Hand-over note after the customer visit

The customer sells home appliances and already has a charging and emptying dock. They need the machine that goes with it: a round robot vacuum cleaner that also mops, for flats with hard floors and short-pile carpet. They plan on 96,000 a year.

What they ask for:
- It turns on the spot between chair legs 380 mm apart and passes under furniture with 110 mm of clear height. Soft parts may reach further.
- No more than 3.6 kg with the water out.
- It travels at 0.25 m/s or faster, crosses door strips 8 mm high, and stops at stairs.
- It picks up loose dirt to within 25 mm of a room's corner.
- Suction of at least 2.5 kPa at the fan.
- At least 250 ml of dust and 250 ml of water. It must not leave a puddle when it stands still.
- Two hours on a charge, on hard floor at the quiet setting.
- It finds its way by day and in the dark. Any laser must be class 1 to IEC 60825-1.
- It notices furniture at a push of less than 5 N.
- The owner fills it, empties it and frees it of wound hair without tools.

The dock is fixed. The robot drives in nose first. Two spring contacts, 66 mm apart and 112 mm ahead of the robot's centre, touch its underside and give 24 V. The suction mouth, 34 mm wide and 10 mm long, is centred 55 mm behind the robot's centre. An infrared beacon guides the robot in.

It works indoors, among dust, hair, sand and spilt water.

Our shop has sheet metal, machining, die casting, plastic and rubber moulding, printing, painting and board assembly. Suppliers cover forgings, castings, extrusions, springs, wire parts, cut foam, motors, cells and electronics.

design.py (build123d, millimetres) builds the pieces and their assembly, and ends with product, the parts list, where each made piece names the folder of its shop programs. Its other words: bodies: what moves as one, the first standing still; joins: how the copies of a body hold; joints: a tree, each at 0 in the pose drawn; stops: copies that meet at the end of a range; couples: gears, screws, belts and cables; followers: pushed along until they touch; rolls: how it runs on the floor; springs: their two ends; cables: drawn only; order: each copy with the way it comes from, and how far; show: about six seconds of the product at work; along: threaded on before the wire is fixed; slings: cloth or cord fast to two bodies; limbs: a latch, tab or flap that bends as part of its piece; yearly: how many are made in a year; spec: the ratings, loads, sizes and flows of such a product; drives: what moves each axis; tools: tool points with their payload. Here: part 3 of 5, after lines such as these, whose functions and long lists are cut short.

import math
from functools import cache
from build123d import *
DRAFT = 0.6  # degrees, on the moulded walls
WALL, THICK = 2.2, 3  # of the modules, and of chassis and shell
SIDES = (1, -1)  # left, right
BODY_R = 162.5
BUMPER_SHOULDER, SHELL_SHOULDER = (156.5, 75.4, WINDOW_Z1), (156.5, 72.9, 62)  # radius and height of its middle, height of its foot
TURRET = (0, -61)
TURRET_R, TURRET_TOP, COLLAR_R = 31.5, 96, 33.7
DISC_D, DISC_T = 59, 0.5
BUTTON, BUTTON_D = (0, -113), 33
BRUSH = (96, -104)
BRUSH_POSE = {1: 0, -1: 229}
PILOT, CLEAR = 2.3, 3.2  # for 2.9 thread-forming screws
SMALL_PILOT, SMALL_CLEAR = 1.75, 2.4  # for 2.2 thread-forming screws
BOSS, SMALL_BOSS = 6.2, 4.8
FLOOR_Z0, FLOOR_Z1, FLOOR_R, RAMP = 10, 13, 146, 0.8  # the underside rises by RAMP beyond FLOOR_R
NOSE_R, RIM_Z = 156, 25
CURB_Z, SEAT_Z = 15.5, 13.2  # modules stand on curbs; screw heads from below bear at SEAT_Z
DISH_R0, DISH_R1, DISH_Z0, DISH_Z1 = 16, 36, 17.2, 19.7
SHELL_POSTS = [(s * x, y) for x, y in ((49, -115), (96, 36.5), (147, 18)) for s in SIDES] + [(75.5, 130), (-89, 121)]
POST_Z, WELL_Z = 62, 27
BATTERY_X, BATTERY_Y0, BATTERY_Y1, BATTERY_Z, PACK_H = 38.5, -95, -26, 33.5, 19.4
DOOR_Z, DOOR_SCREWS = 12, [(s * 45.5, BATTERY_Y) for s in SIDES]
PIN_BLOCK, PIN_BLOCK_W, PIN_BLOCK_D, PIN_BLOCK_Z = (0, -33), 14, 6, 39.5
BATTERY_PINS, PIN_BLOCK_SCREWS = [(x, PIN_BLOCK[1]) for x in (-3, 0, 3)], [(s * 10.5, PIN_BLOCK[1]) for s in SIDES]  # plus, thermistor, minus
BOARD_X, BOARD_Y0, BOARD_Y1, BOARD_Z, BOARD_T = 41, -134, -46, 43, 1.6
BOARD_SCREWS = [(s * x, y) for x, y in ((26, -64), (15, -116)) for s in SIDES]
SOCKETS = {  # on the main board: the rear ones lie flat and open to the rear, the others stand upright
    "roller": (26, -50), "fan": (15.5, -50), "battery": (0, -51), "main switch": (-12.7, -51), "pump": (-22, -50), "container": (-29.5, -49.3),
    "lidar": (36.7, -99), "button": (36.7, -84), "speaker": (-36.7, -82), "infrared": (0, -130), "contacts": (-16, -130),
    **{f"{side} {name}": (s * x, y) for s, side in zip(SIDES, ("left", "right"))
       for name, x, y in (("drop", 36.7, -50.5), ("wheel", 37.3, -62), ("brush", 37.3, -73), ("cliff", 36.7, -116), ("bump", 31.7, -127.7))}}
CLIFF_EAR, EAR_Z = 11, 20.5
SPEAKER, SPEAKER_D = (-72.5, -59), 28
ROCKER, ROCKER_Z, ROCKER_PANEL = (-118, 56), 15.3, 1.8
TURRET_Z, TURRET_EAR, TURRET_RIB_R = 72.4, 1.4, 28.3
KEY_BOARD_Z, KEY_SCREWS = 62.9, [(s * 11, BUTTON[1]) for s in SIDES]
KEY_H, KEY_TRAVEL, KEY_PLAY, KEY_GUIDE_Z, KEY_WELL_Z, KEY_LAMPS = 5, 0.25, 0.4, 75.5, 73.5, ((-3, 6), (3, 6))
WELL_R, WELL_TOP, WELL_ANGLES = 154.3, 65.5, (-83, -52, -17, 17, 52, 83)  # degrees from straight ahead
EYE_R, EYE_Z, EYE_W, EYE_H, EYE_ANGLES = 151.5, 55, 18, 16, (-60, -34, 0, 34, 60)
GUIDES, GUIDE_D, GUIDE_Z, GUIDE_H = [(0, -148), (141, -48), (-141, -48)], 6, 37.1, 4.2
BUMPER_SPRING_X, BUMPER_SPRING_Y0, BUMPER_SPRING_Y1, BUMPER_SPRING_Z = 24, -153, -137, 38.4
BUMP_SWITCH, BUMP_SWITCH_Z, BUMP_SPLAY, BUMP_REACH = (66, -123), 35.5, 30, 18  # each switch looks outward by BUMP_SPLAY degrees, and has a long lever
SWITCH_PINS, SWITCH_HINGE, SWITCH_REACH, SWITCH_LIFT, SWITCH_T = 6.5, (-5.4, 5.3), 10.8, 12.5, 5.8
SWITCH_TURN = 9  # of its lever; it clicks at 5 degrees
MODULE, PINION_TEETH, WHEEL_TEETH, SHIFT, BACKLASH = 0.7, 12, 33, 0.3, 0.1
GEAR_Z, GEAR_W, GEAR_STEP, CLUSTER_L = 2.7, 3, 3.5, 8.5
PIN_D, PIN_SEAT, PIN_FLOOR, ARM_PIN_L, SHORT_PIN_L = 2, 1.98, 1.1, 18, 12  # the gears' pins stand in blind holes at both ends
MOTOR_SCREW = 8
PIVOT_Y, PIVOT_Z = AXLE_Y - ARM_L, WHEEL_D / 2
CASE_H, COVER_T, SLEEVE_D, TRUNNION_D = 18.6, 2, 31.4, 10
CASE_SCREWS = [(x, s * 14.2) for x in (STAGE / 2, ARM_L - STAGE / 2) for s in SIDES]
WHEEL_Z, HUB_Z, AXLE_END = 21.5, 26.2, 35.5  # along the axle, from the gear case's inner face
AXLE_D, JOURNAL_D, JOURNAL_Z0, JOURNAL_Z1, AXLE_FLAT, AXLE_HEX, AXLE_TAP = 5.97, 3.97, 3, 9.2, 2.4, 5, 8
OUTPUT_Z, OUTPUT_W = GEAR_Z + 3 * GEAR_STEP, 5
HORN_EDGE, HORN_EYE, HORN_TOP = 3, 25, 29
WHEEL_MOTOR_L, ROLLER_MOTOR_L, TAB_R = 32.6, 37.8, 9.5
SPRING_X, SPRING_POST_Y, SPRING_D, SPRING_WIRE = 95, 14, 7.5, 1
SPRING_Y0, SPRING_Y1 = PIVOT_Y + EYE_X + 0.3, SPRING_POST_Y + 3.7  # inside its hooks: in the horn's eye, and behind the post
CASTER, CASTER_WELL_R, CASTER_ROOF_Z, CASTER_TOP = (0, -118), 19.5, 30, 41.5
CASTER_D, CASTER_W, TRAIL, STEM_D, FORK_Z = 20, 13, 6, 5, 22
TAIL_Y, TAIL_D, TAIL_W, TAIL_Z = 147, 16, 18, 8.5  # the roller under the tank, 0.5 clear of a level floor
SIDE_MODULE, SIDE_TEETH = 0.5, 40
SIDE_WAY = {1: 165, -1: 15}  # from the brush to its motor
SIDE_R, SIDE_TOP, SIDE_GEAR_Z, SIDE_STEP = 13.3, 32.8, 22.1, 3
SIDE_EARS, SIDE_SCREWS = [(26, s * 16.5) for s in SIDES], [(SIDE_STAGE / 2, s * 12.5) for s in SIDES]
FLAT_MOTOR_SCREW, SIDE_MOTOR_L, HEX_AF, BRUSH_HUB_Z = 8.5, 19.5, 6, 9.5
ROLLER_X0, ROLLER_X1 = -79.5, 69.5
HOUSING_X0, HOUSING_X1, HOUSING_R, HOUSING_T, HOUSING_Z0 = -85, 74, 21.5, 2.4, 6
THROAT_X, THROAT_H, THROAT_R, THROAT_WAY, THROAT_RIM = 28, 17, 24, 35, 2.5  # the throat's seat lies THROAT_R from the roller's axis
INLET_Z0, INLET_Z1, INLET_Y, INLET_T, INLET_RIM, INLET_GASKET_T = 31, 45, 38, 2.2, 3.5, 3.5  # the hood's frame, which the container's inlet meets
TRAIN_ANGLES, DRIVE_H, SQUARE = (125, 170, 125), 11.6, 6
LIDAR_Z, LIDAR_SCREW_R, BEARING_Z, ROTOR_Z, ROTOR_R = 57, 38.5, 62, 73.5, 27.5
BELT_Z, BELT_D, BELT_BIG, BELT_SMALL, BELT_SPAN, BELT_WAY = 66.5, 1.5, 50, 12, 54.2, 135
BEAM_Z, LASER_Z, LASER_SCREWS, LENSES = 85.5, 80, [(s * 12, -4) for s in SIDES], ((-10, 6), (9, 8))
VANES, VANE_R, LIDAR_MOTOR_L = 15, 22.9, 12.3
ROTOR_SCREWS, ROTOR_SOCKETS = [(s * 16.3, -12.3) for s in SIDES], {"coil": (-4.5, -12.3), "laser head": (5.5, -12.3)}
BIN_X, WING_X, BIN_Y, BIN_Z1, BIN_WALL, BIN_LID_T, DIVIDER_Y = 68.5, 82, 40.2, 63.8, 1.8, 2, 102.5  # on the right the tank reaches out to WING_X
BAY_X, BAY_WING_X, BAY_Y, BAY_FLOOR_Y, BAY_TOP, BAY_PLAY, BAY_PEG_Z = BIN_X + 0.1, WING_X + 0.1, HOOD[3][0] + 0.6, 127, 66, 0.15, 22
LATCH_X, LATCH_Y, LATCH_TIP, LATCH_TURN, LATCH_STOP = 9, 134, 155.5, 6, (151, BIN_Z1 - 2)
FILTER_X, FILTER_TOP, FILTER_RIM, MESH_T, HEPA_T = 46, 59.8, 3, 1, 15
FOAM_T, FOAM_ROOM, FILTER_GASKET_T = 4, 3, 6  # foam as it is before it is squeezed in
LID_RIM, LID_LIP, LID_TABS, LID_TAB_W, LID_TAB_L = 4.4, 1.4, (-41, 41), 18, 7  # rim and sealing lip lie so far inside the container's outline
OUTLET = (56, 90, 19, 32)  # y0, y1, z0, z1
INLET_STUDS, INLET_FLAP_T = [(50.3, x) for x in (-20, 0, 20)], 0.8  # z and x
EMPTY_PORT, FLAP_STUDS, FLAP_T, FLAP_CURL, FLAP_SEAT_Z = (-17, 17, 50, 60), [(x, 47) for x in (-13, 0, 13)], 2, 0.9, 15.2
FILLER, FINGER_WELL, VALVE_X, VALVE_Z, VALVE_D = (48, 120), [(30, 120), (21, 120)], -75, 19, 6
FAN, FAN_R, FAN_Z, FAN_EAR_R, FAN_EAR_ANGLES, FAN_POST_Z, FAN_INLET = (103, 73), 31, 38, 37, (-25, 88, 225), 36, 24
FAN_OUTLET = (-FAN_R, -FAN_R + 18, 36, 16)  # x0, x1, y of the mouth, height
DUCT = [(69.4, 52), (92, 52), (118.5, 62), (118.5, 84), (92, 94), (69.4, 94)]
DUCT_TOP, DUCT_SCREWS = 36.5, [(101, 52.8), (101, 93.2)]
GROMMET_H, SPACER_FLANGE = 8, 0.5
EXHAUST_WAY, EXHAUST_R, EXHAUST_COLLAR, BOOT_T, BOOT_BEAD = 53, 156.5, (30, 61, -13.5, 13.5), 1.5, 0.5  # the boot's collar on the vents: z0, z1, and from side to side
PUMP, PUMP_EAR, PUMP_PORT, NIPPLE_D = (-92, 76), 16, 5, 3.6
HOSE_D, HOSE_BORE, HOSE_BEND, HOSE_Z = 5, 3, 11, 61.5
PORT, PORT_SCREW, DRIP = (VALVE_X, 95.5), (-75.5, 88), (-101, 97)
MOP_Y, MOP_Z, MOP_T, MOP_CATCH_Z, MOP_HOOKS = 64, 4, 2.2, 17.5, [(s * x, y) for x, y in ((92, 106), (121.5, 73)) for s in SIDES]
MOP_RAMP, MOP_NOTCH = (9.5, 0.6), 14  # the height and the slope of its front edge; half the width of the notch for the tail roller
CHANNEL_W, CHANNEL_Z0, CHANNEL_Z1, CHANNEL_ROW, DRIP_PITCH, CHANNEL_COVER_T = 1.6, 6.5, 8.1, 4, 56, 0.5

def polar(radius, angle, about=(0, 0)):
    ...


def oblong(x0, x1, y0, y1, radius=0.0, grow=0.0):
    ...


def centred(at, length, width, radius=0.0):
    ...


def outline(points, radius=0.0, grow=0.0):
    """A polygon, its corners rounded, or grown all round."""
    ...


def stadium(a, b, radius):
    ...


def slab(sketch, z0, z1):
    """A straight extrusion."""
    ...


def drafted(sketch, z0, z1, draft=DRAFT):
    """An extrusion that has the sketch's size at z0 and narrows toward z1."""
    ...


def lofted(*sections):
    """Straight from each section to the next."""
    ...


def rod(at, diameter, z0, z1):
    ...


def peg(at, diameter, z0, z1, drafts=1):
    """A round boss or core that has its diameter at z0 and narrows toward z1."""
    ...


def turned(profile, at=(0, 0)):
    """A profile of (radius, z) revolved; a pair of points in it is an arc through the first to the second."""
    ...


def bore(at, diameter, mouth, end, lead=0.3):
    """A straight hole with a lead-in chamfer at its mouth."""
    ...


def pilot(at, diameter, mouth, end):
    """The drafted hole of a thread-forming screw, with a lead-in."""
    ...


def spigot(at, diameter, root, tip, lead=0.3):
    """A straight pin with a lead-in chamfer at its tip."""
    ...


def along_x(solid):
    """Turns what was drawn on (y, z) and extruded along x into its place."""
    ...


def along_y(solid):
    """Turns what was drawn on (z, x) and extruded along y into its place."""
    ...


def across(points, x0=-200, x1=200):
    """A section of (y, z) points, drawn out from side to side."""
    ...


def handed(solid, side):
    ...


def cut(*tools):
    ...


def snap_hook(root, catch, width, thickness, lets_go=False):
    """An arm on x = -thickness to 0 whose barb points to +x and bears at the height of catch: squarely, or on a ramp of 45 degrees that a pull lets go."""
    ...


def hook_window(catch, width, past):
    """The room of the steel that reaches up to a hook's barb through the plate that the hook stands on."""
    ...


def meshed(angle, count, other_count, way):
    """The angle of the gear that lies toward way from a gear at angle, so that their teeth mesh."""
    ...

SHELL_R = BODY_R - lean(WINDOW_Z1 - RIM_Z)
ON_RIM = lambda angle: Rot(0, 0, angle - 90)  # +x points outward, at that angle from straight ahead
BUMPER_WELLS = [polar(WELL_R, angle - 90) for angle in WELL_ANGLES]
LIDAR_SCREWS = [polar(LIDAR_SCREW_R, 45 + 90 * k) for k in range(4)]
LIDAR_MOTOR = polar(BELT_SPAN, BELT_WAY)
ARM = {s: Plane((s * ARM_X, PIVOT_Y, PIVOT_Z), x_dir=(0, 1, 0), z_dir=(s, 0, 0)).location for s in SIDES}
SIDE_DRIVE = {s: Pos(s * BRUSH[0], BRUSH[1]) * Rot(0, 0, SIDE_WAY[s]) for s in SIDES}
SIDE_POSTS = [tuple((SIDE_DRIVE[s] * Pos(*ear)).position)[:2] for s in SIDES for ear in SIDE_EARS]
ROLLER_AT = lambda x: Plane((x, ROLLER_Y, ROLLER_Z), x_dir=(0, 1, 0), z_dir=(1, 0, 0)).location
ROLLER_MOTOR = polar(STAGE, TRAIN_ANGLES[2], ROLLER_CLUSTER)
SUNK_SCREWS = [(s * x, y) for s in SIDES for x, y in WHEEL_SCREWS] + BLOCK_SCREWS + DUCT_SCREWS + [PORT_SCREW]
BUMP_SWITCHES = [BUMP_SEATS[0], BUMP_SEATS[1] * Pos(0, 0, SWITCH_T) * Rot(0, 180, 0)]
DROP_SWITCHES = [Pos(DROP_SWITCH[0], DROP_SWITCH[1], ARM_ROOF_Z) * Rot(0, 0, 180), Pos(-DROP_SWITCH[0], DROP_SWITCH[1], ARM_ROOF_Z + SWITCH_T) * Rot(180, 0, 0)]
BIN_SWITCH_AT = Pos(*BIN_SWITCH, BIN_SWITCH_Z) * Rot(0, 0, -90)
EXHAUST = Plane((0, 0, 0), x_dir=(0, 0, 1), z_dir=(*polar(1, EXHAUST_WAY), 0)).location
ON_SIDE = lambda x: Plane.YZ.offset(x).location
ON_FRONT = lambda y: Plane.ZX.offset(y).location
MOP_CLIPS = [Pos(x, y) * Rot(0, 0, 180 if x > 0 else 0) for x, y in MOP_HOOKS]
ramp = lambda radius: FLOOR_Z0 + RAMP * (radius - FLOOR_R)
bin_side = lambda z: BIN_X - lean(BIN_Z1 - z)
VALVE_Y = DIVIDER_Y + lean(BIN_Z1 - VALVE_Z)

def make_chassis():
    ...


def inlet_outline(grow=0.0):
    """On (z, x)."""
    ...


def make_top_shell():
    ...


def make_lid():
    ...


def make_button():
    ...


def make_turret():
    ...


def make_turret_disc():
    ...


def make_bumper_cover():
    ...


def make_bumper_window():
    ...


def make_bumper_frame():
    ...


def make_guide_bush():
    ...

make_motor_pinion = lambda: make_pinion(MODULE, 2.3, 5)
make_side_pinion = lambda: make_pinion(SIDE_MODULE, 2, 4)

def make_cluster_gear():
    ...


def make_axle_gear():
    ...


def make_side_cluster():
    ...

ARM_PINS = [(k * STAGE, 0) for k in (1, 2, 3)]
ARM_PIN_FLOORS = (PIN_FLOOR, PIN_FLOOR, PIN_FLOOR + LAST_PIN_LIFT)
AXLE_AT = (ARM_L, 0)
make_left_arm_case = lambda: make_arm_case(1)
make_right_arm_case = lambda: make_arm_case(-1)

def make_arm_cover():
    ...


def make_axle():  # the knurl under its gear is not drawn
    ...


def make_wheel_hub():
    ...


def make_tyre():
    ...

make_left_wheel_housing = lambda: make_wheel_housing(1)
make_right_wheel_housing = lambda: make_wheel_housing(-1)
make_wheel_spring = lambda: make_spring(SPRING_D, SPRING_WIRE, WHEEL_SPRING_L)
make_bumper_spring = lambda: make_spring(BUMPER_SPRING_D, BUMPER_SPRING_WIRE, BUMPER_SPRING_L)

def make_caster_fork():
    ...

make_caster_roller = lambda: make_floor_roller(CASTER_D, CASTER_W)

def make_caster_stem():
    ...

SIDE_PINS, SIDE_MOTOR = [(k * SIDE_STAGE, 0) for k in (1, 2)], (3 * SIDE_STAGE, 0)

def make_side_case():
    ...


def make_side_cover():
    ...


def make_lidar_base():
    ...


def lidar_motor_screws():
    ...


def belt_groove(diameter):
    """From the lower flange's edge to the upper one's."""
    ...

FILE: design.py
def make_lidar_rotor():
    deck, rim, skirt = ROTOR_Z - 2, BELT_BIG / 2 + 1, VANE_R - 0.7
    with BuildPart() as rotor:
        add(turned([(4, ROTOR_Z), (4, deck), (14.7, deck), (14.8, BEARING_Z + 7), (16.07, BEARING_Z + 7), (16.07, BEARING_Z + 4.2), (16.2, BEARING_Z + 0.5), (16.5, BEARING_Z), (17.9, BEARING_Z), (18.1, deck),
                    (skirt - 0.15, deck), (skirt, BEARING_Z - 2), (skirt + 1.3, BEARING_Z - 2), (skirt + 1.4, BELT_Z - 3), (rim, BELT_Z - 3), *belt_groove(BELT_BIG), (rim + 0.1, deck),
                    (ROTOR_R, deck), (ROTOR_R, ROTOR_Z), (25.86, ROTOR_Z), (25.86, ROTOR_Z + 2.5), (25.5, ROTOR_Z + 3), (24.5, ROTOR_Z + 3), (24.4, ROTOR_Z)]))
        cut(*[Rot(0, 0, 360 * k / VANES) * drafted(centred((VANE_R, 0), 4, 4.8 if k else 6.5), LIDAR_Z, BELT_Z - 3.5) for k in range(VANES)])  # the wide gap marks zero
        bosses = [(at, LASER_Z) for at in LASER_SCREWS] + [(at, LASER_Z - BOARD_T) for at in ROTOR_SCREWS]
        add([peg(at, SMALL_BOSS, ROTOR_Z, top) for at, top in bosses])
        cut(*[pilot(at, SMALL_PILOT, top, ROTOR_Z - 0.6) for at, top in bosses])
    return rotor.part


def lens_holes():
    return [along_y(peg((BEAM_Z, x), d + 1.2, 40, 20)) for x, d in LENSES]


def make_rotor_cap():
    top = TURRET_TOP - 3.5
    with BuildPart() as cap:
        add(turned([(25.9, ROTOR_Z), (ROTOR_R, ROTOR_Z), (ROTOR_R - 0.25, top - 0.6), (ROTOR_R - 0.85, top), (0, top), (0, top - 1.5), (25.7, top - 1.5), (25.9, ROTOR_Z + 2.8)]))
        cut(*lens_holes())
    return cap.part


def make_lidar_pulley():
    rim, foot = BELT_SMALL / 2 + 1, LIDAR_Z + 2.5
    with BuildPart() as pulley:
        add(turned([(1.3, foot), (2.7, foot), (2.8, BELT_Z - 2.6), (rim, BELT_Z - 2.6), *belt_groove(BELT_SMALL), (rim, BELT_Z + 2.6), (2.6, BELT_Z + 2.6), (2.5, BELT_Z - 1), (0.97, BELT_Z - 1), (0.97, foot + 0.3)]))
    return pulley.part



def bin_outline(inset=0.0, y0=BIN_Y):
    """The container from above, from y0 rearward; the notch takes the latch and the tail roller."""
    with BuildSketch() as sketch:
        add(oblong(-WING_X, BIN_X, DIVIDER_Y, 200, grow=-inset))
        add(oblong(-BIN_X, BIN_X, y0, 200, grow=-inset))
        Circle(BODY_R - 0.1 - inset, mode=Mode.INTERSECT)
        cut(oblong(-LATCH_X, LATCH_X, LATCH_Y, 200, grow=inset))
        fillet(sketch.vertices(), 1.5 if inset else 2)
    return sketch.sketch


def tank_outline(inset=0.0):
    return bin_outline(inset, DIVIDER_Y)


def dust_outline(inset):
    return oblong(-BIN_X, BIN_X, BIN_Y, DIVIDER_Y + BIN_WALL, max(BIN_WALL + 1.5 - inset, 0.8), -inset)


def bin_ramp(lift):
    """What lies above the container's underside, which rises at the rear as the chassis does."""
    knee = FLOOR_R + (FLOOR_Z1 - FLOOR_Z0) / RAMP
    return turned([(0, FLOOR_Z1 + lift), (knee - lift / 3, FLOOR_Z1 + lift), (170, ramp(170) + 1.27 * lift), (170, 70), (0, 70)])


def bin_openings():
    """Inlet with the holes of its flap's studs, outlet, and the water valve's hole."""
    inlet = [along_y(drafted(inlet_outline(0.1), BIN_Y - 1, BIN_Y + 2.5)), *[along_y(rod(at, 2.4, BIN_Y - 1, BIN_Y + 2.5)) for at in INLET_STUDS]]
    return [inlet, [along_x(drafted(oblong(*OUTLET, 2), BIN_X + 1, BIN_X - 2.7))], [along_y(rod((VALVE_Z, VALVE_X), VALVE_D, DIVIDER_Y - 1, DIVIDER_Y + 2.7))]]


def flap_outline(grow):
    return oblong(EMPTY_PORT[0], EMPTY_PORT[1], FLAP_STUDS[0][1] - 1, EMPTY_PORT[3], 2, grow)


def latch_stop():
    return oblong(-1, 1, LATCH_Y - 1, LATCH_STOP[0])


def make_container():
    floor, top = FLOOR_Z1 + BIN_WALL, FLAP_SEAT_Z + BIN_WALL
    runner = outline([(BAY_FLOOR_Y + 1, FLOOR_Z1 + 1), (BAY_FLOOR_Y + 1, FLOOR_Z1), (TAIL_Y - 4, 3.5), (TAIL_Y + 3, 3.5), (TAIL_Y + 9, 20)])
    with BuildPart() as tub:
        add(drafted(bin_outline(), BIN_Z1, FLOOR_Z1) & bin_ramp(0))
        add([along_x(slab(runner, 0, s * 20)) & drafted(oblong(s * (LATCH_X + 0.6), s * (LATCH_X + 3.2), 100, 200), 21, 3) for s in SIDES])  # the tail roller's cheeks, ramped for sills
        cut(drafted(dust_outline(BIN_WALL), BIN_Z1, floor))  # dust, 330 ml ahead of the filters
        cut(drafted(tank_outline(BIN_WALL), BIN_Z1, floor - 1) & bin_ramp(BIN_WALL))  # water, 320 ml
        add([drafted(oblong(FILTER_X - 1.8, FILTER_X, *ys), floor - 1, FILTER_TOP - 0.1) for ys in ((BIN_Y + 1, BIN_Y + 5.5), (DIVIDER_Y - 4.5, DIVIDER_Y + 1))])  # filter guides
        add([drafted(oblong(x - 0.9, x + 0.9, DIVIDER_Y - 4.5, DIVIDER_Y + 1), floor - 1, FILTER_TOP - 0.1) for x in (-30, 8)])  # the dust lid's rim lies on these
        add(slab(flap_outline(4.8), floor - 1, top))
        gusset = outline([(LATCH_Y - 1, 35), (LATCH_STOP[0], LATCH_STOP[1] - 3), LATCH_STOP, (LATCH_Y - 1, LATCH_STOP[1])])
        add(along_x(slab(gusset, -2, 2)) & drafted(latch_stop(), LATCH_STOP[1], 30))  # the latch bends no further than this
        cut(slab(flap_outline(3), FLOOR_Z1 - 1, FLAP_SEAT_Z))  # the emptying flap's recess
        cut(slab(oblong(*EMPTY_PORT, 2), FLOOR_Z1, top), *[rod(at, 2.4, FLOOR_Z1, top) for at in FLAP_STUDS], *[hole for holes in bin_openings() for hole in holes])
        cut(along_x(rod((TAIL_Y, TAIL_Z), 2.97, -15, 15)))
    return tub.part


def plug_rim(plan, depth, inset):
    return drafted(plan(inset), BIN_Z1, BIN_Z1 - depth) - drafted(plan(inset + 1.3), BIN_Z1 - depth, BIN_Z1)


def make_tank_cover():
    """It is welded to the whole width of every wall of the tank."""
    top, tip, well = BIN_Z1 + BIN_LID_T, LATCH_TIP, BIN_Z1 - 4
    with BuildPart() as cover:
        add([slab(tank_outline(), BIN_Z1, top), plug_rim(tank_outline, 2, BIN_WALL + 0.1)])
        add([slab(oblong(-7, 7, LATCH_Y - 1, tip), BIN_Z1, top), drafted(oblong(-7, 7, tip - 2, tip), BIN_Z1, 53), slab(oblong(-7, 7, tip - 2, tip + 3, 0.5), 53, 55)])  # the latch's tongue and thumb tab
        add(along_x(slab(outline([(tip - 4.5, top), (tip, top), (tip, top + 1.9), (tip - 0.7, top + 1.9)]), -6, 6)))  # it catches behind the top shell's wall
        add([rod(FILLER, 26, BIN_Z1 - 2, BIN_Z1), drafted(stadium(*FINGER_WELL, 9.8), BIN_Z1, well - 1.8)])
        cut(rod(FILLER, 22, BIN_Z1, top), bore(FILLER, 14, BIN_Z1, BIN_Z1 - 2))
        cut(drafted(stadium(*FINGER_WELL, 8), top, well), slab(stadium(FILLER, FINGER_WELL[0], 4.5), BIN_Z1, top))  # a finger gets under the plug's tab here
    return cover.part


def make_dust_lid():
    with BuildPart() as lid:
        add([slab(oblong(-BIN_X, BIN_X, BIN_Y, DIVIDER_Y - 0.2, 2), BIN_Z1, BIN_Z1 + BIN_LID_T), plug_rim(dust_outline, BIN_Z1 - FILTER_TOP, LID_RIM)])
        add([slab(centred((x, BIN_Y), LID_TAB_W, 2 * LID_TAB_L, 3), BIN_Z1, BIN_Z1 + BIN_LID_T) for x in LID_TABS])  # the thumbs lift it by these
    return lid.part


def make_lid_seal():
    """A band round the dust lid's rim, with a thin lip that the container's wall bends in by 0.4 mm."""
    band, root, tip = LID_RIM - 0.9, FILTER_TOP + 1.4, BIN_Z1 - 0.8
    at = lambda inset, z: Pos(0, 0, z) * dust_outline(inset)
    with BuildPart() as seal:
        add(lofted(at(band - 0.7, FILTER_TOP), at(LID_LIP, tip)))
        cut(lofted(at(band - 0.25, root), at(LID_LIP + 1, tip)))
        add(slab(dust_outline(band), root, BIN_Z1))
        cut(drafted(dust_outline(LID_RIM), BIN_Z1, FILTER_TOP))
    return seal.part


FILTER = (BIN_Y + BIN_WALL + 0.6, DIVIDER_Y - 0.6, FLOOR_Z1 + BIN_WALL, FILTER_TOP)  # y0, y1, z0, z1


def make_foam_filter():
    """Lies in the HEPA cassette's recess."""
    with BuildPart() as pad:
        extrude(oblong(*FILTER, 0.5, -FILTER_RIM), amount=FOAM_T)
    return pad.part


def make_filter_gasket():
    """Between the HEPA cassette and the wall round the outlet: all the air has to pass the paper."""
    with BuildPart() as gasket:
        extrude(oblong(*FILTER, 1), amount=FILTER_GASKET_T)
        extrude(oblong(*FILTER, 1, -FILTER_RIM - 1), amount=FILTER_GASKET_T, mode=Mode.SUBTRACT)
    return gasket.part


def make_framed_filter(thickness, pleats, recess):  # the mesh and the paper are drawn as slots
    """A frame round its mesh or its pleated paper."""
    y0, y1, z0, z1 = FILTER
    step = (y1 - y0 - 2 * FILTER_RIM) / pleats
    with BuildPart() as cassette:
        extrude(oblong(*FILTER, 0.5), amount=thickness)
        cut(slab(oblong(*FILTER, grow=-FILTER_RIM), 0, recess))
        cut(*[slab(centred((y0 + FILTER_RIM + (k + 0.5) * step, (z0 + z1) / 2), step / 2, z1 - z0 - 2 * FILTER_RIM - 2), 0, thickness) for k in range(pleats)])
    return cassette.part


def make_fill_plug():
    with BuildPart() as plug:
        add(turned([(0, 1.8), (10, 1.8), (10, 0), (7.25, 0), (7.25, -2.1), (7.7, -2.6), (6.6, -4), (5.2, -4), (5.2, 0), (0, 0)]))
        cut(rod((0, 0), 1, 0, 1.8))  # lets air in as the pump draws water
        add(slab(oblong(FINGER_WELL[0][0] - FILLER[0] - 3, -8, -4, 4, 2), 0.3, 1.8))  # its tab reaches over the finger well
    return plug.part


def stud(at):
    """A flap's stud, pulled through a wall of the container."""
    return turned([(0, -0.3), (1.24, -0.3), (1.24, BIN_WALL), (1.6, BIN_WALL + 0.2), (0.8, BIN_WALL + 1.6), (0, BIN_WALL + 1.6)], at)


def make_emptying_flap():
    """It is moulded curled, and drawn so: its seat bends it flat, which keeps it shut under a bin full of sand. The dock's suction opens it."""
    bounds = flap_outline(2.5).bounding_box()
    tail, root, tip = bounds.min.Y, FLAP_STUDS[0][1] + 1.5, bounds.max.Y
    with BuildPart() as flap:
        with BuildSketch(Plane.YZ):
            with BuildLine():
                for z in (FLAP_SEAT_Z, FLAP_SEAT_Z - FLAP_T):
                    Line((tail, z), (root, z))
                    TangentArc((root, z), (tip, z + FLAP_CURL), tangent=(1, 0))
                for y, z in ((tail, FLAP_SEAT_Z), (tip, FLAP_SEAT_Z + FLAP_CURL)):
                    Line((y, z), (y, z - FLAP_T))
            make_face()
        extrude(amount=bounds.max.X, both=True)
        add([Pos(0, 0, FLAP_SEAT_Z) * stud(at) for at in FLAP_STUDS])
    return flap.part


INLET_WALL = Pos(0, BIN_Y + BIN_WALL, BIN_Z1) * Rot(DRAFT, 0, 0) * Pos(0, 0, -BIN_Z1) * ON_FRONT(0)


def make_inlet_flap():
    """Hangs inside the inlet. The air lifts it; with the fan off it keeps the dirt in."""
    with BuildPart() as flap:
        add(INLET_WALL * slab(oblong(INLET_Z0 - 2, INLET_STUDS[0][0] + 2.5, -THROAT_X - 2, THROAT_X + 2, 2), 0, INLET_FLAP_T))
        add([INLET_WALL * stud(at).mirror(Plane.XY) for at in INLET_STUDS])
    return flap.part


def duct_window():
    return along_x(drafted(oblong(*OUTLET, 2), DUCT[0][0] - 1, DUCT[0][0] + 2.7))


def make_duct():
    with BuildPart() as duct:
        add([drafted(outline(DUCT, 2), CURB_Z, DUCT_TOP), slab(oblong(DUCT[0][0], DUCT[0][0] + 1, DUCT[0][1] + 1, DUCT[-1][1] - 1), CURB_Z, DUCT_TOP)])
        add([peg(at, BOSS, CURB_Z, 25) for at in DUCT_SCREWS])
        cut(drafted(outline(DUCT, grow=-WALL), CURB_Z, DUCT_TOP - 2), rod(FAN, FAN_INLET, 30, DUCT_TOP), duct_window(), *[pilot(at, PILOT, CURB_Z, 25) for at in DUCT_SCREWS])
    return duct.part


def make_duct_gasket():
    with BuildPart() as gasket:
        extrude(oblong(*OUTLET, 4, 3), amount=2)
        extrude(oblong(*OUTLET, 2), amount=2, mode=Mode.SUBTRACT)
    return gasket.part


def make_fan_gasket():
    with BuildPart() as gasket:
        with BuildSketch():
            Circle(FAN_INLET / 2 + 3)
            Circle(FAN_INLET / 2, mode=Mode.SUBTRACT)
        extrude(amount=2)
    return gasket.part


def on_spout(y, grow):
    """The outline of the fan's spout, so far beyond its mouth, in the boot's frame."""
    x0, x1, mouth, high = FAN_OUTLET
    return EXHAUST.inverse() * ON_FRONT(FAN[1] + mouth + y) * oblong(FAN_Z, FAN_Z + high, FAN[0] + x0 + 0.1, FAN[0] + x1, 0.4 + max(grow, -0.1), grow)


def boot_skin(wall):
    """From the fan's spout to the vents, drawn with z toward the vents and x upward."""
    collar = oblong(*EXHAUST_COLLAR, 1 + wall, wall - BOOT_T)
    return lofted(*[on_spout(y, wall - 0.1) for y in (-4, 0.3)], *[Pos(0, 0, z) * collar for z in (EXHAUST_R, BODY_R)])

def make_exhaust_boot():
    """It is stretched over the fan's spout, which a bead grips, and its collar presses on the top shell round the vents."""
    inside_shell = turned([(0, RIM_Z), (BODY_R - THICK + 0.2, RIM_Z), (SHELL_R - THICK, SHELL_SHOULDER[2]), (0, SHELL_SHOULDER[2])])
    with BuildPart() as boot:
        add(boot_skin(BOOT_T) & EXHAUST.inverse() * inside_shell)
        cut(boot_skin(0))
        add(lofted(on_spout(-1.8, 0.5), on_spout(-0.4, 0.5)) - lofted(on_spout(-1.8, -0.1), on_spout(-1.3, -BOOT_BEAD), on_spout(-0.4, -BOOT_BEAD)))
    return boot.part


def make_exhaust_foam():
    """Open-cell foam in the boot's collar quiets the jet."""
    with BuildPart() as foam:
        extrude(oblong(*EXHAUST_COLLAR, 1, 0.1 - BOOT_T), amount=3)
    return foam.part


def port_bore():
    return along_y(rod((VALVE_Z, VALVE_X), 1.4, PORT[1] - 0.6, VALVE_Y + 1))


def make_water_port():
    """Its spigot enters the tank's valve the way that the container slides; a dowel and a screw place it."""
    with BuildPart() as port:
        add([peg(PORT, 5.2, CURB_Z, 26), peg(PORT, NIPPLE_D + 0.1, 26, 32), spigot(PORT, 2.5, CURB_Z, CURB_Z - 2.5)])
        add(along_y(spigot((VALVE_Z, VALVE_X), 3.4, PORT[1], VALVE_Y - 0.3)))
        add([peg(PORT_SCREW, 5.8, CURB_Z, 24), slab(stadium(PORT, PORT_SCREW, 1), CURB_Z, CURB_Z + 3)])
        cut(peg(PORT, 1.7, 32, VALVE_Z - 1), port_bore(), pilot(PORT_SCREW, PILOT, CURB_Z, 24))
    return port.part


def mop_outline(inset=0.0):
    with BuildSketch() as sketch:
        Circle(FLOOR_R - inset)
        split(bisect_by=Plane.XZ.offset(-MOP_Y - inset), keep=Keep.BOTTOM)
        cut(oblong(-MOP_NOTCH, MOP_NOTCH, BAY_FLOOR_Y, 200, grow=inset))
        fillet(sketch.vertices(), 3.5 - inset)
    return sketch.sketch


def mop_ramp(back=0.0):
    """What lies under the ramp that lifts the mop over a sill."""
    top, slope = MOP_RAMP
    return across([(MOP_Y + back - 5, top + 5 * slope), (MOP_Y + back + 20, top - 20 * slope), (MOP_Y - 5, top - 20 * slope)])


def mop_windows(past=-0.1):
    return [clip * hook_window(MOP_CATCH_Z, 6, past) for clip in MOP_CLIPS]


# The water's way forks twice, so that it is equally long to each of the four holes.
CHANNEL_YS = [DRIP[1] - k * CHANNEL_ROW for k in range(3)]
DRIP_HOLES = [(k * DRIP_PITCH, CHANNEL_YS[2]) for k in (-1.5, -0.5, 0.5, 1.5)]
CHANNELS = [(DRIP, (0, DRIP[1])), ((0, DRIP[1]), (0, CHANNEL_YS[1])), ((-DRIP_PITCH, CHANNEL_YS[1]), (DRIP_PITCH, CHANNEL_YS[1])),
            *[((s * DRIP_PITCH, CHANNEL_YS[1]), (s * DRIP_PITCH, CHANNEL_YS[2])) for s in SIDES], DRIP_HOLES[:2], DRIP_HOLES[2:]]
CHANNEL_COVER = (DRIP[0] - 4.2, DRIP_HOLES[3][0] + 3, CHANNEL_YS[2] - 3, DRIP[1] + 4.2)


def make_mop_plate():
    floor, y0, y1 = MOP_Z + MOP_T, CHANNEL_COVER[2] - 1.2, CHANNEL_COVER[3] + 1.2
    with BuildPart() as plate:
        add(drafted(mop_outline(), FLOOR_Z0, MOP_Z))
        cut(drafted(mop_outline(1.6), FLOOR_Z0, floor) - mop_ramp(4))
        ribs = [centred((0, y), 300, 1.4) for y in (y0, y1)] + [oblong(x - 0.7, x + 0.7, *ys) for x in (-50, 0, 50) for ys in ((0, y0), (y1, 200))]
        add([drafted(plan, floor, FLOOR_Z0) & slab(mop_outline(0.8), 0, 20) for plan in ribs])
        add([rod(DRIP, 8, floor, CHANNEL_Z1), *[slab(stadium(*ends, CHANNEL_W / 2 + 1.4), floor, CHANNEL_Z1) for ends in CHANNELS]])
        add([clip * snap_hook(floor, MOP_CATCH_Z, 6, 1.1, lets_go=True) for clip in MOP_CLIPS])
        cut(*[slab(stadium(*ends, CHANNEL_W / 2), CHANNEL_Z0, CHANNEL_Z1) for ends in CHANNELS])
        cut(*[rod(at, 1.3, 0, CHANNEL_Z1) for at in DRIP_HOLES], *mop_windows(), mop_ramp())
    return plate.part


def make_channel_cover():
    """Self-adhesive film that closes the mop plate's channels."""
    with BuildPart() as cover:
        extrude(oblong(*CHANNEL_COVER, 4), amount=CHANNEL_COVER_T)
        cut(rod(DRIP, 2.5, 0, CHANNEL_COVER_T))
    return cover.part


def make_drip_seal():
    with BuildPart() as seal:
        with BuildSketch():
            Circle(4)
            Circle(1.25, mode=Mode.SUBTRACT)
        extrude(amount=2)
    return seal.part


def make_mop_pad():  # drawn as thin as the floor presses it
    with BuildPart() as pad:
        extrude(mop_outline(), amount=MOP_Z)
        fillet(pad.edges().group_by(Axis.Z)[0], 1.5)
        cut(mop_ramp())
    return pad.part



MAIN_BOARD = [(-BOARD_X, BOARD_Y1), (-BOARD_X, BOARD_Y0 + 8), (8 - BOARD_X, BOARD_Y0), (BOARD_X - 8, BOARD_Y0), (BOARD_X, BOARD_Y0 + 8), (BOARD_X, BOARD_Y1)]
ENCODER_BOARD = [(13, -6), (13, 6), (6, 13), (-6, 13), (-18.5, 7), (-18.5, -7), (-6, -13), (6, -13)]
KEY_BOARD = [(-15, -6), (15, -6), (15, 15), (-15, 15)]
KEY_SOCKET, ENCODER_SOCKET, EYE_SOCKET = (11.5, 9.3), (-13.3, 0), (0, -2)
EYE_BOARD = [(-EYE_W / 2, -EYE_H / 2), (EYE_W / 2, -EYE_H / 2), (EYE_W / 2, EYE_H / 2), (-EYE_W / 2, EYE_H / 2)]
ROTOR_BOARD = [(20, -9), (-20, -9), (-20, -14.5), (-11, -22.3), (11, -22.3), (20, -14.5)]
MAIN_HOLES, ROTOR_HOLES = [(at, CLEAR) for at in BOARD_SCREWS], [(at, SMALL_CLEAR) for at in ROTOR_SCREWS]
PEG_HOLES = [((x, y + 0.35), 3) for x, y in (SOCKETS["battery"], SOCKETS["main switch"])]  # for the pegs of the Micro-Fit sockets
ENCODER_HOLES, ENCODER_TABS = [((0, 0), 8.4)], [((0, s * TAB_R), 2.2) for s in SIDES]
KEY_HOLES = [((x, 0), SMALL_CLEAR) for x, _ in KEY_SCREWS]


def make_board(corners, holes=()):
    with BuildPart() as board:
        extrude(outline(corners), amount=BOARD_T)
        for at, diameter in holes:
            cut(rod(at, diameter, 0, BOARD_T))
    return board.part


make_main_board = lambda: make_board(MAIN_BOARD, MAIN_HOLES + PEG_HOLES)
make_encoder_board = lambda: make_board(ENCODER_BOARD, ENCODER_HOLES + ENCODER_TABS)
make_button_board = lambda: make_board(KEY_BOARD, KEY_HOLES)
make_infrared_board = lambda: make_board(EYE_BOARD)
make_rotor_board = lambda: make_board(ROTOR_BOARD, ROTOR_HOLES)



def make_screw(d, length, head_d, head_h, point):
    """A pan-head screw with a cross recess."""
    r, tip = d / 2, 0.8 * d if point else 0.12 * d
    with BuildPart() as screw:
        add(turned([(0, -length), (0.1 * d if point else r - tip, -length), (r, tip - length), (r, 0), (head_d / 2, 0), (head_d / 2, head_h * 0.5), (head_d * 0.32, head_h), (0, head_h)]))
        cut(*[slab(centred((0, 0), a, b), head_h * 0.4, head_h) for a, b in ((d, d / 4), (d / 4, d))])
    return screw.part


make_tapping_screw = cache(lambda d, length: make_screw(d, length, *{2.9: (5.5, 2.4), 2.2: (4.2, 1.8)}[d], True))
make_machine_screw = cache(lambda d, length: make_screw(d, length, *{2: (4, 1.6), 2.5: (5, 2.1), 3: (5.6, 2.4)}[d], False))


def make_door_screw():
    with BuildPart() as screw:
        add(turned([(0, -9.5), (0.3, -9.5), (1.45, -7.2), (1.45, -1.45), (2.75, -0.15), (2.75, 0), (0, 0)]))
        cut(*[slab(centred((0, 0), a, b), -1, 0) for a, b in ((2.9, 0.7), (0.7, 2.9))])
    return screw.part


def make_ring(bore_d, outside, width, edge=0.0):
    """A bush, washer, magnet or bearing ring."""
    with BuildPart() as ring:
        with BuildSketch():
            Circle(outside / 2)
            Circle(bore_d / 2, mode=Mode.SUBTRACT)
        extrude(amount=width)
        if edge:
            chamfer(ring.edges().filter_by(GeomType.CIRCLE).group_by(SortBy.RADIUS)[-1], edge)
    return ring.part


@cache
def make_dowel(d, length):
    with BuildPart() as pin:
        Cylinder(d / 2, length, align=(Align.CENTER, Align.CENTER, Align.MIN))
        chamfer(pin.edges().filter_by(GeomType.CIRCLE), 0.1 * d)
    return pin.part


def make_motor(d, length, boss_d, boss_h, shaft, screw_r, thread):
    """A brushed motor's can, its face on z = 0 and its screws and tabs along y."""
    with BuildPart() as motor:
        add(turned([(0, boss_h), (boss_d / 2, boss_h), (boss_d / 2, 0), (d / 2 - 0.8, 0), (d / 2, -0.8), (d / 2, 2.5 - length), (d / 2 - 0.5, 2.5 - length), (d / 2 - 0.5, -length), (4, -length), (4, -length - 1.5), (0, -length - 1.5)]))
        add([slab(centred((0, s * TAB_R), 2, 0.4), -length - 3, -length) for s in SIDES])
        cut(rod((0, 0), shaft + 0.04, -length - 2, boss_h), *[rod((0, s * screw_r), thread, -4, 0) for s in SIDES])
    return motor.part


def make_motor_shaft(d, back):
    with BuildPart() as shaft:
        add(spigot((0, 0), d, -back, 8, 0.2))
    return shaft.part


def make_switch_case():
    with BuildPart() as case:
        extrude(oblong(-6.4, 6.4, -1.5, 5, 0.4), amount=SWITCH_T)
        add([slab(centred((x, -3.2), 0.5, 3.6), 2.3, 3.5) for x in (-5.08, 0, 5.08)])
        add(rod(SWITCH_HINGE, 1.5, 0, SWITCH_T))
        cut(*[rod((s * SWITCH_PINS / 2, 0), 2, 0, SWITCH_T) for s in SIDES], rod(SWITCH_HINGE, 1.6, 1.2, 4.6), rod(SWITCH_HINGE, 0.75, 0, SWITCH_T), slab(centred((-1.5, 3.6), 2.5, 2.8), 2.05, 3.75))
    return case.part


def make_switch_lever(reach):
    with BuildPart() as lever:
        add([rod((0, 0), 1.2, 1.3, 4.5), Rot(0, 0, SWITCH_LIFT) * slab(oblong(0, reach, -0.15, 0.15), 1.3, 4.5)])
        add([rod((0, 0), 0.7, 0.1, SWITCH_T - 0.1), slab(oblong(-1.35, 0, 0, 0.3), 1.3, 4.5), slab(oblong(-1.35, -1.05, -3, 0.3), 1.3, 4.5)])  # its pin, and the heel that stops it
        add(along_y(rod((SWITCH_T / 2, 3.9), 1.6, -1.3, 0.8)))  # the plunger
    return lever.part


def make_key_body():
    with BuildPart() as body:
        extrude(centred((0, 0), 6, 6), amount=3.5)
        add([slab(centred((0, s * 2.25), 9, 0.7), 0, 0.3) for s in SIDES])
        cut(rod((0, 0), 3.6, KEY_H - 2.8 - KEY_TRAVEL, KEY_H))
    return body.part


def make_key_plunger():
    with BuildPart() as plunger:
        add(spigot((0, 0), 3.5, KEY_H - 2.8, KEY_H, 0.15))
    return plunger.part


def make_rocker_switch():
    with BuildPart() as switch:
        add([slab(centred((0, 0), 21, 15, 1), 0, 2), slab(centred((0, 0), 15.4, 12.7), -11, 0), *[slab(centred((s * 3.5, 0), 0.8, 4.8), -17, -11) for s in SIDES]])
        add(along_y(slab(outline([(2, -8), (5, -8), (2.6, 8), (2, 8)]), -5, 5)))
        clip = outline([(-11, 7), (-11, 9), (-3, 10.1), (-ROCKER_PANEL, 10.1), (-ROCKER_PANEL, 9.5), (-0.3, 9.5), (-0.3, 8.7), (-9.8, 8.3), (-9.8, 7)])
        add([handed(along_y(slab(clip, -3, 3)), s) for s in SIDES])
    return switch.part


def make_cliff_sensor():
    high = EAR_Z - FLOOR_Z1
    with BuildPart() as sensor:
        add([slab(centred((0, 0), 15, 8, 1), 0, high + 1.8), slab(centred((0, 0), 12, 5.6, 1), -2, 0), slab(stadium((5, 0), (CLIFF_EAR, 0), 2.8), high, high + 1.8)])
        cut(rod((CLIFF_EAR, 0), SMALL_CLEAR, 0, 20), *[rod((s * 3, 0), 3.4, -2, -1) for s in SIDES])
    return sensor.part


def make_battery():
    """Four 18650 cells and their protection board in a shrink sleeve."""
    z0, cell = DOOR_Z + 2, 18.7
    with BuildPart() as pack:
        add(along_y(slab(centred((z0 + PACK_H / 2, 0), PACK_H, 4 * cell + 0.8, 9), BATTERY_Y0 + 0.5, BATTERY_Y1 - 0.5)))
        cut(*[along_y(rod((z0 + PACK_H / 2 + s * 13, k * cell), 9, BATTERY_Y0, PIN_BLOCK[1] - 8)) for k in (-1, 0, 1) for s in SIDES])
    return pack.part


def make_contact_block():
    with BuildPart() as block:
        add([slab(centred(PIN_BLOCK, PIN_BLOCK_W, PIN_BLOCK_D, 1), BATTERY_Z + 0.6, PIN_BLOCK_Z), slab(stadium(*PIN_BLOCK_SCREWS, PIN_BLOCK_D / 2), PIN_BLOCK_Z, PIN_BLOCK_Z + 1.8)])
        cut(*[rod(at, SMALL_CLEAR, PIN_BLOCK_Z, BOARD_Z) for at in PIN_BLOCK_SCREWS], *[rod(at, 2, BATTERY_Z, BOARD_Z) for at in BATTERY_PINS])
    return block.part


def make_battery_contact():
    """A spring pin of the contact block, drawn pushed in by the pack."""
    with BuildPart() as pin:
        add([rod((0, 0), 2, BATTERY_Z + 0.6, PIN_BLOCK_Z + 2.5), spigot((0, 0), 1.5, BATTERY_Z + 1, DOOR_Z + 2 + PACK_H, 0.2)])
    return pin.part


def make_speaker():
    with BuildPart() as speaker:
        add(turned([(0, -1), (12, -0.4), (12, 0), (SPEAKER_D / 2, 0), (SPEAKER_D / 2, -1.4), (11, -3.2), (6.75, -3.2), (6.75, -5), (0, -5)]))
    return speaker.part


def make_fan_case():
    x0, x1, mouth, high = FAN_OUTLET
    with BuildPart() as case:
        add([rod((0, 0), 2 * FAN_R, 0, high), slab(oblong(x0 + 0.1, x1, 0, mouth), 0, high), spigot((0, 0), 38, high, high + 7, 1.5)])
        add([slab(stadium(polar(FAN_R - 3, a), polar(FAN_EAR_R, a), 4.8), 1, 3) for a in FAN_EAR_ANGLES])
        cut(rod((0, 0), 2 * FAN_R - 3, 1.5, high - 1.5), slab(oblong(x0 + 1.7, x1 - 1.5, 0, mouth), 1.5, high - 1.5))
        cut(rod((0, 0), FAN_INLET, 0, 2), rod((0, 0), 3.06, high - 2, high + 6), *[rod(polar(FAN_EAR_R, a), 6, 0, 4) for a in FAN_EAR_ANGLES])
    return case.part


def make_impeller():
    with BuildPart() as impeller:
        with BuildSketch(Plane.XY.offset(3)):
            with BuildLine() as blade:
                ThreePointArc(polar(12.5, 0), polar(19, 30), polar(26.2, 50))
            with PolarLocations(0, 9):
                SlotArc(blade.edge(), 1)
        extrude(amount=9.5)
        add([rod((0, 0), 54, 12.5, 13.8), rod((0, 0), 54, 2, 3) - rod((0, 0), FAN_INLET, 2, 3), spigot((0, 0), 9, 12.5, 8, 2), rod((0, 0), 3, 13, FAN_OUTLET[3] + 5.8)])
    return impeller.part


def make_grommet():
    with BuildPart() as grommet:
        add(turned([(2, 0), (4.5, 0), (4.5, 3), (3, 3), (3, 5), (4.5, 5), (4.5, GROMMET_H), (2, GROMMET_H)]))
    return grommet.part


def make_spacer():
    """The screw clamps this, and leaves the grommet soft."""
    with BuildPart() as spacer:
        add([rod((0, 0), 4, 0, GROMMET_H), rod((0, 0), 8, GROMMET_H, GROMMET_H + SPACER_FLANGE)])
        cut(rod((0, 0), 3.1, 0, GROMMET_H + SPACER_FLANGE))
    return spacer.part


def make_tank_valve():
    """Its nose closes round the water port's spigot, 0.3 mm a side. Its slit stays shut until the pump sucks."""
    r, t = VALVE_D / 2, BIN_WALL
    with BuildPart() as valve:
        add(turned([(2.2, -4), (r, -4), (r, -1), (r + 1.5, -1), (r + 1.5, 0), (r + 0.1, 0), (r + 0.1, t), (r + 0.5, t + 0.3), (r - 0.4, t + 2), (0, t + 2), (0, t + 1), (1.4, t), (1.4, -3)]))
        cut(rod((0, 0), 1.5, 0, t + 2))  # the slit, drawn open
    return valve.part


def make_pump():
    with BuildPart() as pump:
        add([spigot((0, 0), 24, 13, 32, 0.5), slab(centred((0, 0), 22, 22, 5), 32, 42), slab(stadium((0, -PUMP_EAR), (0, PUMP_EAR), 3.2), EAR_Z, EAR_Z + 1.8)])
        add([spigot((0, s * PUMP_PORT), NIPPLE_D, 42, 48) for s in SIDES])
        cut(*[rod((0, s * PUMP_EAR), SMALL_CLEAR, 0, 30) for s in SIDES], *[rod((0, s * PUMP_PORT), 1.8, 38, 48) for s in SIDES], slab(centred((0, 0), 1.8, 2 * PUMP_PORT), 38, 39.8))
    return pump.part


def make_hose(port, to, z):
    """From one of the pump's nipples over and down to another."""
    start = (PUMP[0], PUMP[1] + port * PUMP_PORT)
    with BuildPart() as hose:
        with BuildLine() as path:
            FilletPolyline((*start, 43), (*start, HOSE_Z), (*to, HOSE_Z), (*to, z), radius=HOSE_BEND)
        with BuildSketch(Plane((*start, 43))):
            Circle(HOSE_D / 2)
            Circle(HOSE_BORE / 2, mode=Mode.SUBTRACT)
        sweep(path=path.wire())
    return hose.part


def make_laser_head():
    with BuildPart() as head:
        add([slab(oblong(-17, 17, 2, 15, 1.5), LASER_Z, BEAM_Z + 5), *[slab(oblong(x - 4, x + 4, y - 4, 4, 2), LASER_Z, LASER_Z + 1.6) for x, y in LASER_SCREWS]])
        add([along_y(rod((BEAM_Z, x), d, 14, 21)) for x, d in LENSES])
        cut(*[rod(at, SMALL_CLEAR, 70, 90) for at in LASER_SCREWS])
    return head.part


def make_optical_switch():
    with BuildPart() as switch:
        add([slab(centred((VANE_R, 0), 6.8, 4), LIDAR_Z, BEARING_Z + 0.6), slab(centred((VANE_R, 0), 9, 6), LIDAR_Z - 0.8, LIDAR_Z)])
        cut(slab(centred((VANE_R, 0), 2.6, 5), BEARING_Z - 2.5, 70))
    return switch.part


def make_belt():
    big, small = BELT_BIG / 2, BELT_SMALL / 2
    way = math.degrees(math.acos((big - small) / BELT_SPAN))
    with BuildPart() as belt:
        with BuildLine() as path:
            Line(polar(big, way), polar(small, way, (BELT_SPAN, 0)))
            ThreePointArc(polar(small, way, (BELT_SPAN, 0)), (BELT_SPAN + small, 0), polar(small, -way, (BELT_SPAN, 0)))
            Line(polar(small, -way, (BELT_SPAN, 0)), polar(big, -way))
            ThreePointArc(polar(big, -way), (-big, 0), polar(big, way))
        with BuildSketch(Plane((*polar(big, way), 0), z_dir=(*polar(1, way - 90), 0))):
            Circle(BELT_D / 2)
        sweep(path=path.wire())
    return belt.part


# Where the copies stand

UP, DOWN = (0, 0, 1), (0, 0, -1)
FLIP = Rot(180, 0, 0)
PREFIX = {1: "left", -1: "right"}


def spin(at, z, angle=0):
    return Pos(at[0], at[1], z) * Rot(0, 0, angle)


def from_above(points, z):
    return [Pos(x, y, z) for x, y in points]


def from_below(points, z):
    return [Pos(x, y, z) * FLIP for x, y in points]


def train(angle, count, stages):
    """The angles of the gears of a straight train that runs from its output toward -x, then of the motor's pinion."""
    angles = []
    for _ in range(stages):
        angles.append(angle := meshed(angle, count, PINION_TEETH, 180))
    return angles


ARM_TRAIN = train(0, WHEEL_TEETH, 4)[::-1]  # pinion first
SIDE_TURN = {s: BRUSH_POSE[s] - SIDE_WAY[s] for s in SIDES}
SIDE_TRAIN = {s: [a + 180 for a in train(SIDE_TURN[s] + 180, SIDE_TEETH, 3)] for s in SIDES}  # pinion last
IDLER_TURN = meshed(0, WHEEL_TEETH, WHEEL_TEETH, TRAIN_ANGLES[0])
CLUSTER_TURN = meshed(IDLER_TURN, WHEEL_TEETH, PINION_TEETH, TRAIN_ANGLES[1])
PINION_TURN = meshed(CLUSTER_TURN, WHEEL_TEETH, PINION_TEETH, TRAIN_ANGLES[2])
DRIVE_END, IDLE_END, ROLLER = ROLLER_AT(HOUSING_X1), ROLLER_AT(HOUSING_X0), ROLLER_AT(ROLLER_X0)
LIDAR = Pos(*TURRET)
SIDE_MOTOR_AT = {s: SIDE_DRIVE[s] * Pos(*SIDE_MOTOR, SIDE_TOP + COVER_T) * FLIP for s in SIDES}
ENCODER_AT = {s: ARM[s] * Pos(0, 0, -WHEEL_MOTOR_L) * FLIP for s in SIDES}
EYES = [ON_RIM(a) * Plane((EYE_R, 0, EYE_Z), x_dir=(0, 1, 0), z_dir=(1, 0, 0)).location for a in EYE_ANGLES]
SWITCHES = [*DROP_SWITCHES, BIN_SWITCH_AT]
LEVERS = [place * spin(SWITCH_HINGE, 0, -SWITCH_TURN if place is BIN_SWITCH_AT else 0) for place in SWITCHES]
BUMP_LEVERS = [place * spin(SWITCH_HINGE, 0) for place in BUMP_SWITCHES]
TAIL = Pos(0, TAIL_Y, TAIL_Z) * ON_SIDE(0)
HEPA_X = FILTER_X + MESH_T
FILTER_GASKET_X = (HEPA_X + HEPA_T + bin_side(FILTER[2] / 2 + FILTER_TOP / 2) - BIN_WALL - FILTER_GASKET_T) / 2  # it is squeezed from 6 to 4.4

if __name__ == "__main__":
    screw, machine_screw = make_tapping_screw, make_machine_screw
    pinion, cluster, side_cluster, side_pinion = make_motor_pinion(), make_cluster_gear(), make_side_cluster(), make_side_pinion()
    copies = lambda piece, places: [place * piece for place in places]
    arms, sides = list(ARM.values()), list(SIDE_DRIVE.values())
    brushes = [spin((s * BRUSH[0], BRUSH[1]), 0, BRUSH_POSE[s]) for s in SIDES]
    assembly = Compound(children=[
        Location() * make_chassis(),  # Chassis-1
        Location() * make_top_shell(),  # Top shell-1
        *copies(screw(2.9, 9.5), from_below(SHELL_POSTS, POST_Z - WALL)),  # Shell screw
        Location() * make_lid(),  # Lid-1
        Pos(*BUTTON) * make_button(),  # Button-1
        Pos(*BUTTON, KEY_BOARD_Z) * make_button_board(),  # Button board-1
        Pos(*BUTTON, KEY_BOARD_Z + BOARD_T) * make_key_body(),  # Tactile switch-1
        Pos(*BUTTON, KEY_BOARD_Z + BOARD_T) * make_key_plunger(),  # Tactile plunger-1
        *copies(screw(2.2, 6.5), from_below(KEY_SCREWS, KEY_BOARD_Z)),  # Button board screw
        Pos(*SPEAKER, FLOOR_Z1) * FLIP * make_speaker(),  # Speaker-1
        LIDAR * make_turret(),  # Turret-1
        LIDAR * Pos(0, 0, TURRET_TOP - DISC_T) * make_turret_disc(),  # Turret disc-1
        *copies(screw(2.2, 6.5), [LIDAR * p for p in from_above(LIDAR_SCREWS, TURRET_Z + TURRET_EAR)]),  # Turret screw
        LIDAR * make_lidar_base(),  # Lidar base-1
        *copies(screw(2.2, 6.5), [LIDAR * p for p in from_below(LIDAR_SCREWS, LIDAR_Z)]),  # Lidar screw
        LIDAR * Pos(0, 0, BEARING_Z) * make_ring(20, 23.8, 7),  # Lidar bearing inner-1
        LIDAR * Pos(0, 0, BEARING_Z) * make_ring(23.9, 32, 7, 0.3),  # Lidar bearing outer-1
        LIDAR * make_lidar_rotor(),  # Lidar rotor-1
        LIDAR * make_rotor_cap(),  # Rotor cap-1
        LIDAR * make_laser_head(),  # Laser head-1
        *copies(screw(2.2, 6.5), [LIDAR * p for p in from_above(LASER_SCREWS, LASER_Z + 1.6)]),  # Laser screw
        LIDAR * Pos(0, 0, LASER_Z - BOARD_T) * make_rotor_board(),  # Rotor board-1
        *copies(screw(2.2, 6.5), [LIDAR * p for p in from_above(ROTOR_SCREWS, LASER_Z)]),  # Rotor board screw
        LIDAR * Pos(0, 0, BEARING_Z + 1) * make_ring(4, 15.9, 6),  # Stator coil-1
        LIDAR * Pos(0, 0, ROTOR_Z - 4) * make_ring(4, 15.9, 2),  # Rotor coil-1
        LIDAR * Rot(0, 0, 90) * make_optical_switch(),  # Optical switch-1
        LIDAR * spin(LIDAR_MOTOR, LIDAR_Z, BELT_WAY) * make_motor(24.4, LIDAR_MOTOR_L, 6, 1.2, 2, FLAT_MOTOR_SCREW, 2),  # Lidar motor-1
        LIDAR * spin(LIDAR_MOTOR, LIDAR_Z) * make_motor_shaft(2, LIDAR_MOTOR_L + 1),  # Lidar motor shaft-1
        *copies(machine_screw(2, 4), [LIDAR * p for p in from_above(lidar_motor_screws(), LIDAR_Z + 2)]),  # Lidar motor screw
        LIDAR * Pos(*LIDAR_MOTOR) * make_lidar_pulley(),  # Lidar pulley-1
        LIDAR * spin((0, 0), BELT_Z, BELT_WAY) * make_belt(),  # Lidar belt-1
        Location() * make_bumper_frame(),  # Bumper frame-1
        Location() * make_bumper_window(),  # Bumper window-1
        Location() * make_bumper_cover(),  # Bumper cover-1
        *copies(screw(2.9, 9.5), from_below(BUMPER_WELLS, WELL_TOP - WALL)),  # Bumper screw
        *copies(make_infrared_board(), EYES),  # Infrared board
        *copies(make_guide_bush(), from_above(GUIDES, GUIDE_Z)),  # Guide bush
        *copies(screw(2.9, 13), from_above(GUIDES, GUIDE_Z + GUIDE_H)),  # Guide screw
        *copies(make_bumper_spring(), [Pos(s * BUMPER_SPRING_X, 0, BUMPER_SPRING_Z) * ON_FRONT(BUMPER_SPRING_Y0) for s in SIDES]),  # Bumper spring
        *copies(make_switch_case(), SWITCHES),  # Microswitch
        *copies(make_switch_lever(SWITCH_REACH), LEVERS),  # Switch lever
        *copies(make_switch_case(), BUMP_SWITCHES),  # Bump switch
        *copies(make_switch_lever(BUMP_REACH), BUMP_LEVERS),  # Bump lever
        ARM[1] * make_left_arm_case(),  # Left arm case-1
        ARM[-1] * make_right_arm_case(),  # Right arm case-1
        *copies(make_arm_cover(), arms),  # Arm cover
        *copies(screw(2.2, 9.5), [arm * p for arm in arms for p in from_above(CASE_SCREWS, CASE_H + COVER_T)]),  # Arm screw
        *copies(make_motor(27.7, WHEEL_MOTOR_L, 10, 2, 2.3, MOTOR_SCREW, 2.5), arms),  # Wheel motor
        *copies(make_motor_shaft(2.3, WHEEL_MOTOR_L + 8), arms),  # Wheel motor shaft
        *copies(machine_screw(2.5, 5), [arm * Pos(0, s * MOTOR_SCREW, WALL) for arm in arms for s in SIDES]),  # Wheel motor screw
        *copies(make_encoder_board(), ENCODER_AT.values()),  # Encoder board
        *copies(make_ring(2.2, 16, 3), [place * Pos(0, 0, 3.7) for place in ENCODER_AT.values()]),  # Encoder magnet
        *copies(pinion, [arm * spin((0, 0), WALL + 0.3, ARM_TRAIN[0]) for arm in arms] + [DRIVE_END * spin(ROLLER_MOTOR, WALL + 0.3, PINION_TURN)]),  # Motor pinion
        *copies(cluster, [arm * spin(at, GEAR_Z + k * GEAR_STEP, ARM_TRAIN[k + 1]) for arm in arms for k, at in enumerate(ARM_PINS)]),  # Cluster gear
        *copies(make_dowel(PIN_D, ARM_PIN_L), [arm * Pos(*at, z) for arm in arms for at, z in zip(ARM_PINS, ARM_PIN_FLOORS)]),  # Arm pin
        *copies(make_axle_gear(), [arm * Pos(*AXLE_AT, OUTPUT_Z) for arm in arms]),  # Axle gear
        *copies(make_axle(), [arm * Pos(*AXLE_AT) for arm in arms]),  # Axle
        *copies(make_ring(4, 8, 4, 0.3), [arm * Pos(*AXLE_AT, JOURNAL_Z1 - 4.2) for arm in arms]),  # Inner bush
        *copies(make_ring(6, 10, 6, 0.3), [arm * Pos(*AXLE_AT, CASE_H - 0.1) for arm in arms]),  # Outer bush
        *copies(make_wheel_hub(), [arm * Pos(*AXLE_AT) for arm in arms]),  # Wheel hub
        *copies(make_tyre(), [arm * Pos(*AXLE_AT) for arm in arms]),  # Tyre
        *copies(machine_screw(3, 8), [arm * Pos(*AXLE_AT, AXLE_END + 2) for arm in arms]),  # Hub screw
        Location() * make_left_wheel_housing(),  # Left wheel housing-1
        Location() * make_right_wheel_housing(),  # Right wheel housing-1
        *copies(screw(2.9, 9.5), from_below(SUNK_SCREWS, SEAT_Z)),  # Module screw
        *copies(make_wheel_spring(), [Pos(s * SPRING_X, 0, PIVOT_Z + HORN_EYE) * ON_FRONT(SPRING_Y0) for s in SIDES]),  # Wheel spring
        Pos(*CASTER) * make_caster_fork(),  # Caster fork-1
        Pos(*CASTER) * make_caster_stem(),  # Caster stem-1
        Pos(0, CASTER[1] + TRAIL, CASTER_D / 2) * ON_SIDE(CASTER[0]) * make_caster_roller(),  # Caster roller-1
        Pos(0, CASTER[1] + TRAIL, CASTER_D / 2) * ON_SIDE(CASTER[0] - 10) * make_dowel(3, 20),  # Caster pin-1
        *copies(make_side_case(), sides),  # Side gear case
        *copies(make_side_cover(), sides),  # Side gear cover
        *copies(screw(2.2, 9.5), [side * p for side in sides for p in from_above(SIDE_SCREWS, SIDE_TOP + COVER_T)]),  # Side cover screw
        *copies(screw(2.9, 22), from_above(SIDE_POSTS, SIDE_TOP + COVER_T)),  # Side drive screw
        *copies(make_dowel(PIN_D, SHORT_PIN_L), [side * p for side in sides for p in from_above(SIDE_PINS, DISH_Z1 + PIN_FLOOR)]),  # Side pin

        *copies(side_cluster, [SIDE_DRIVE[s] * spin(at, SIDE_GEAR_Z + k * SIDE_STEP, SIDE_TRAIN[s][k]) for s in SIDES for k, at in enumerate(SIDE_PINS)]),  # Side cluster gear
        *copies(side_pinion, [SIDE_DRIVE[s] * spin(SIDE_MOTOR, SIDE_TOP - 4.6, SIDE_TRAIN[s][2]) for s in SIDES]),  # Side pinion
        *copies(make_motor(32, SIDE_MOTOR_L, 6, 1.2, 2, FLAT_MOTOR_SCREW, 2.5), SIDE_MOTOR_AT.values()),  # Side motor
        *copies(make_motor_shaft(2, SIDE_MOTOR_L + 1), SIDE_MOTOR_AT.values()),  # Side motor shaft
        *copies(machine_screw(2.5, 5), [place * Pos(0, s * FLAT_MOTOR_SCREW, COVER_T) for place in SIDE_MOTOR_AT.values() for s in SIDES]),  # Side motor screw
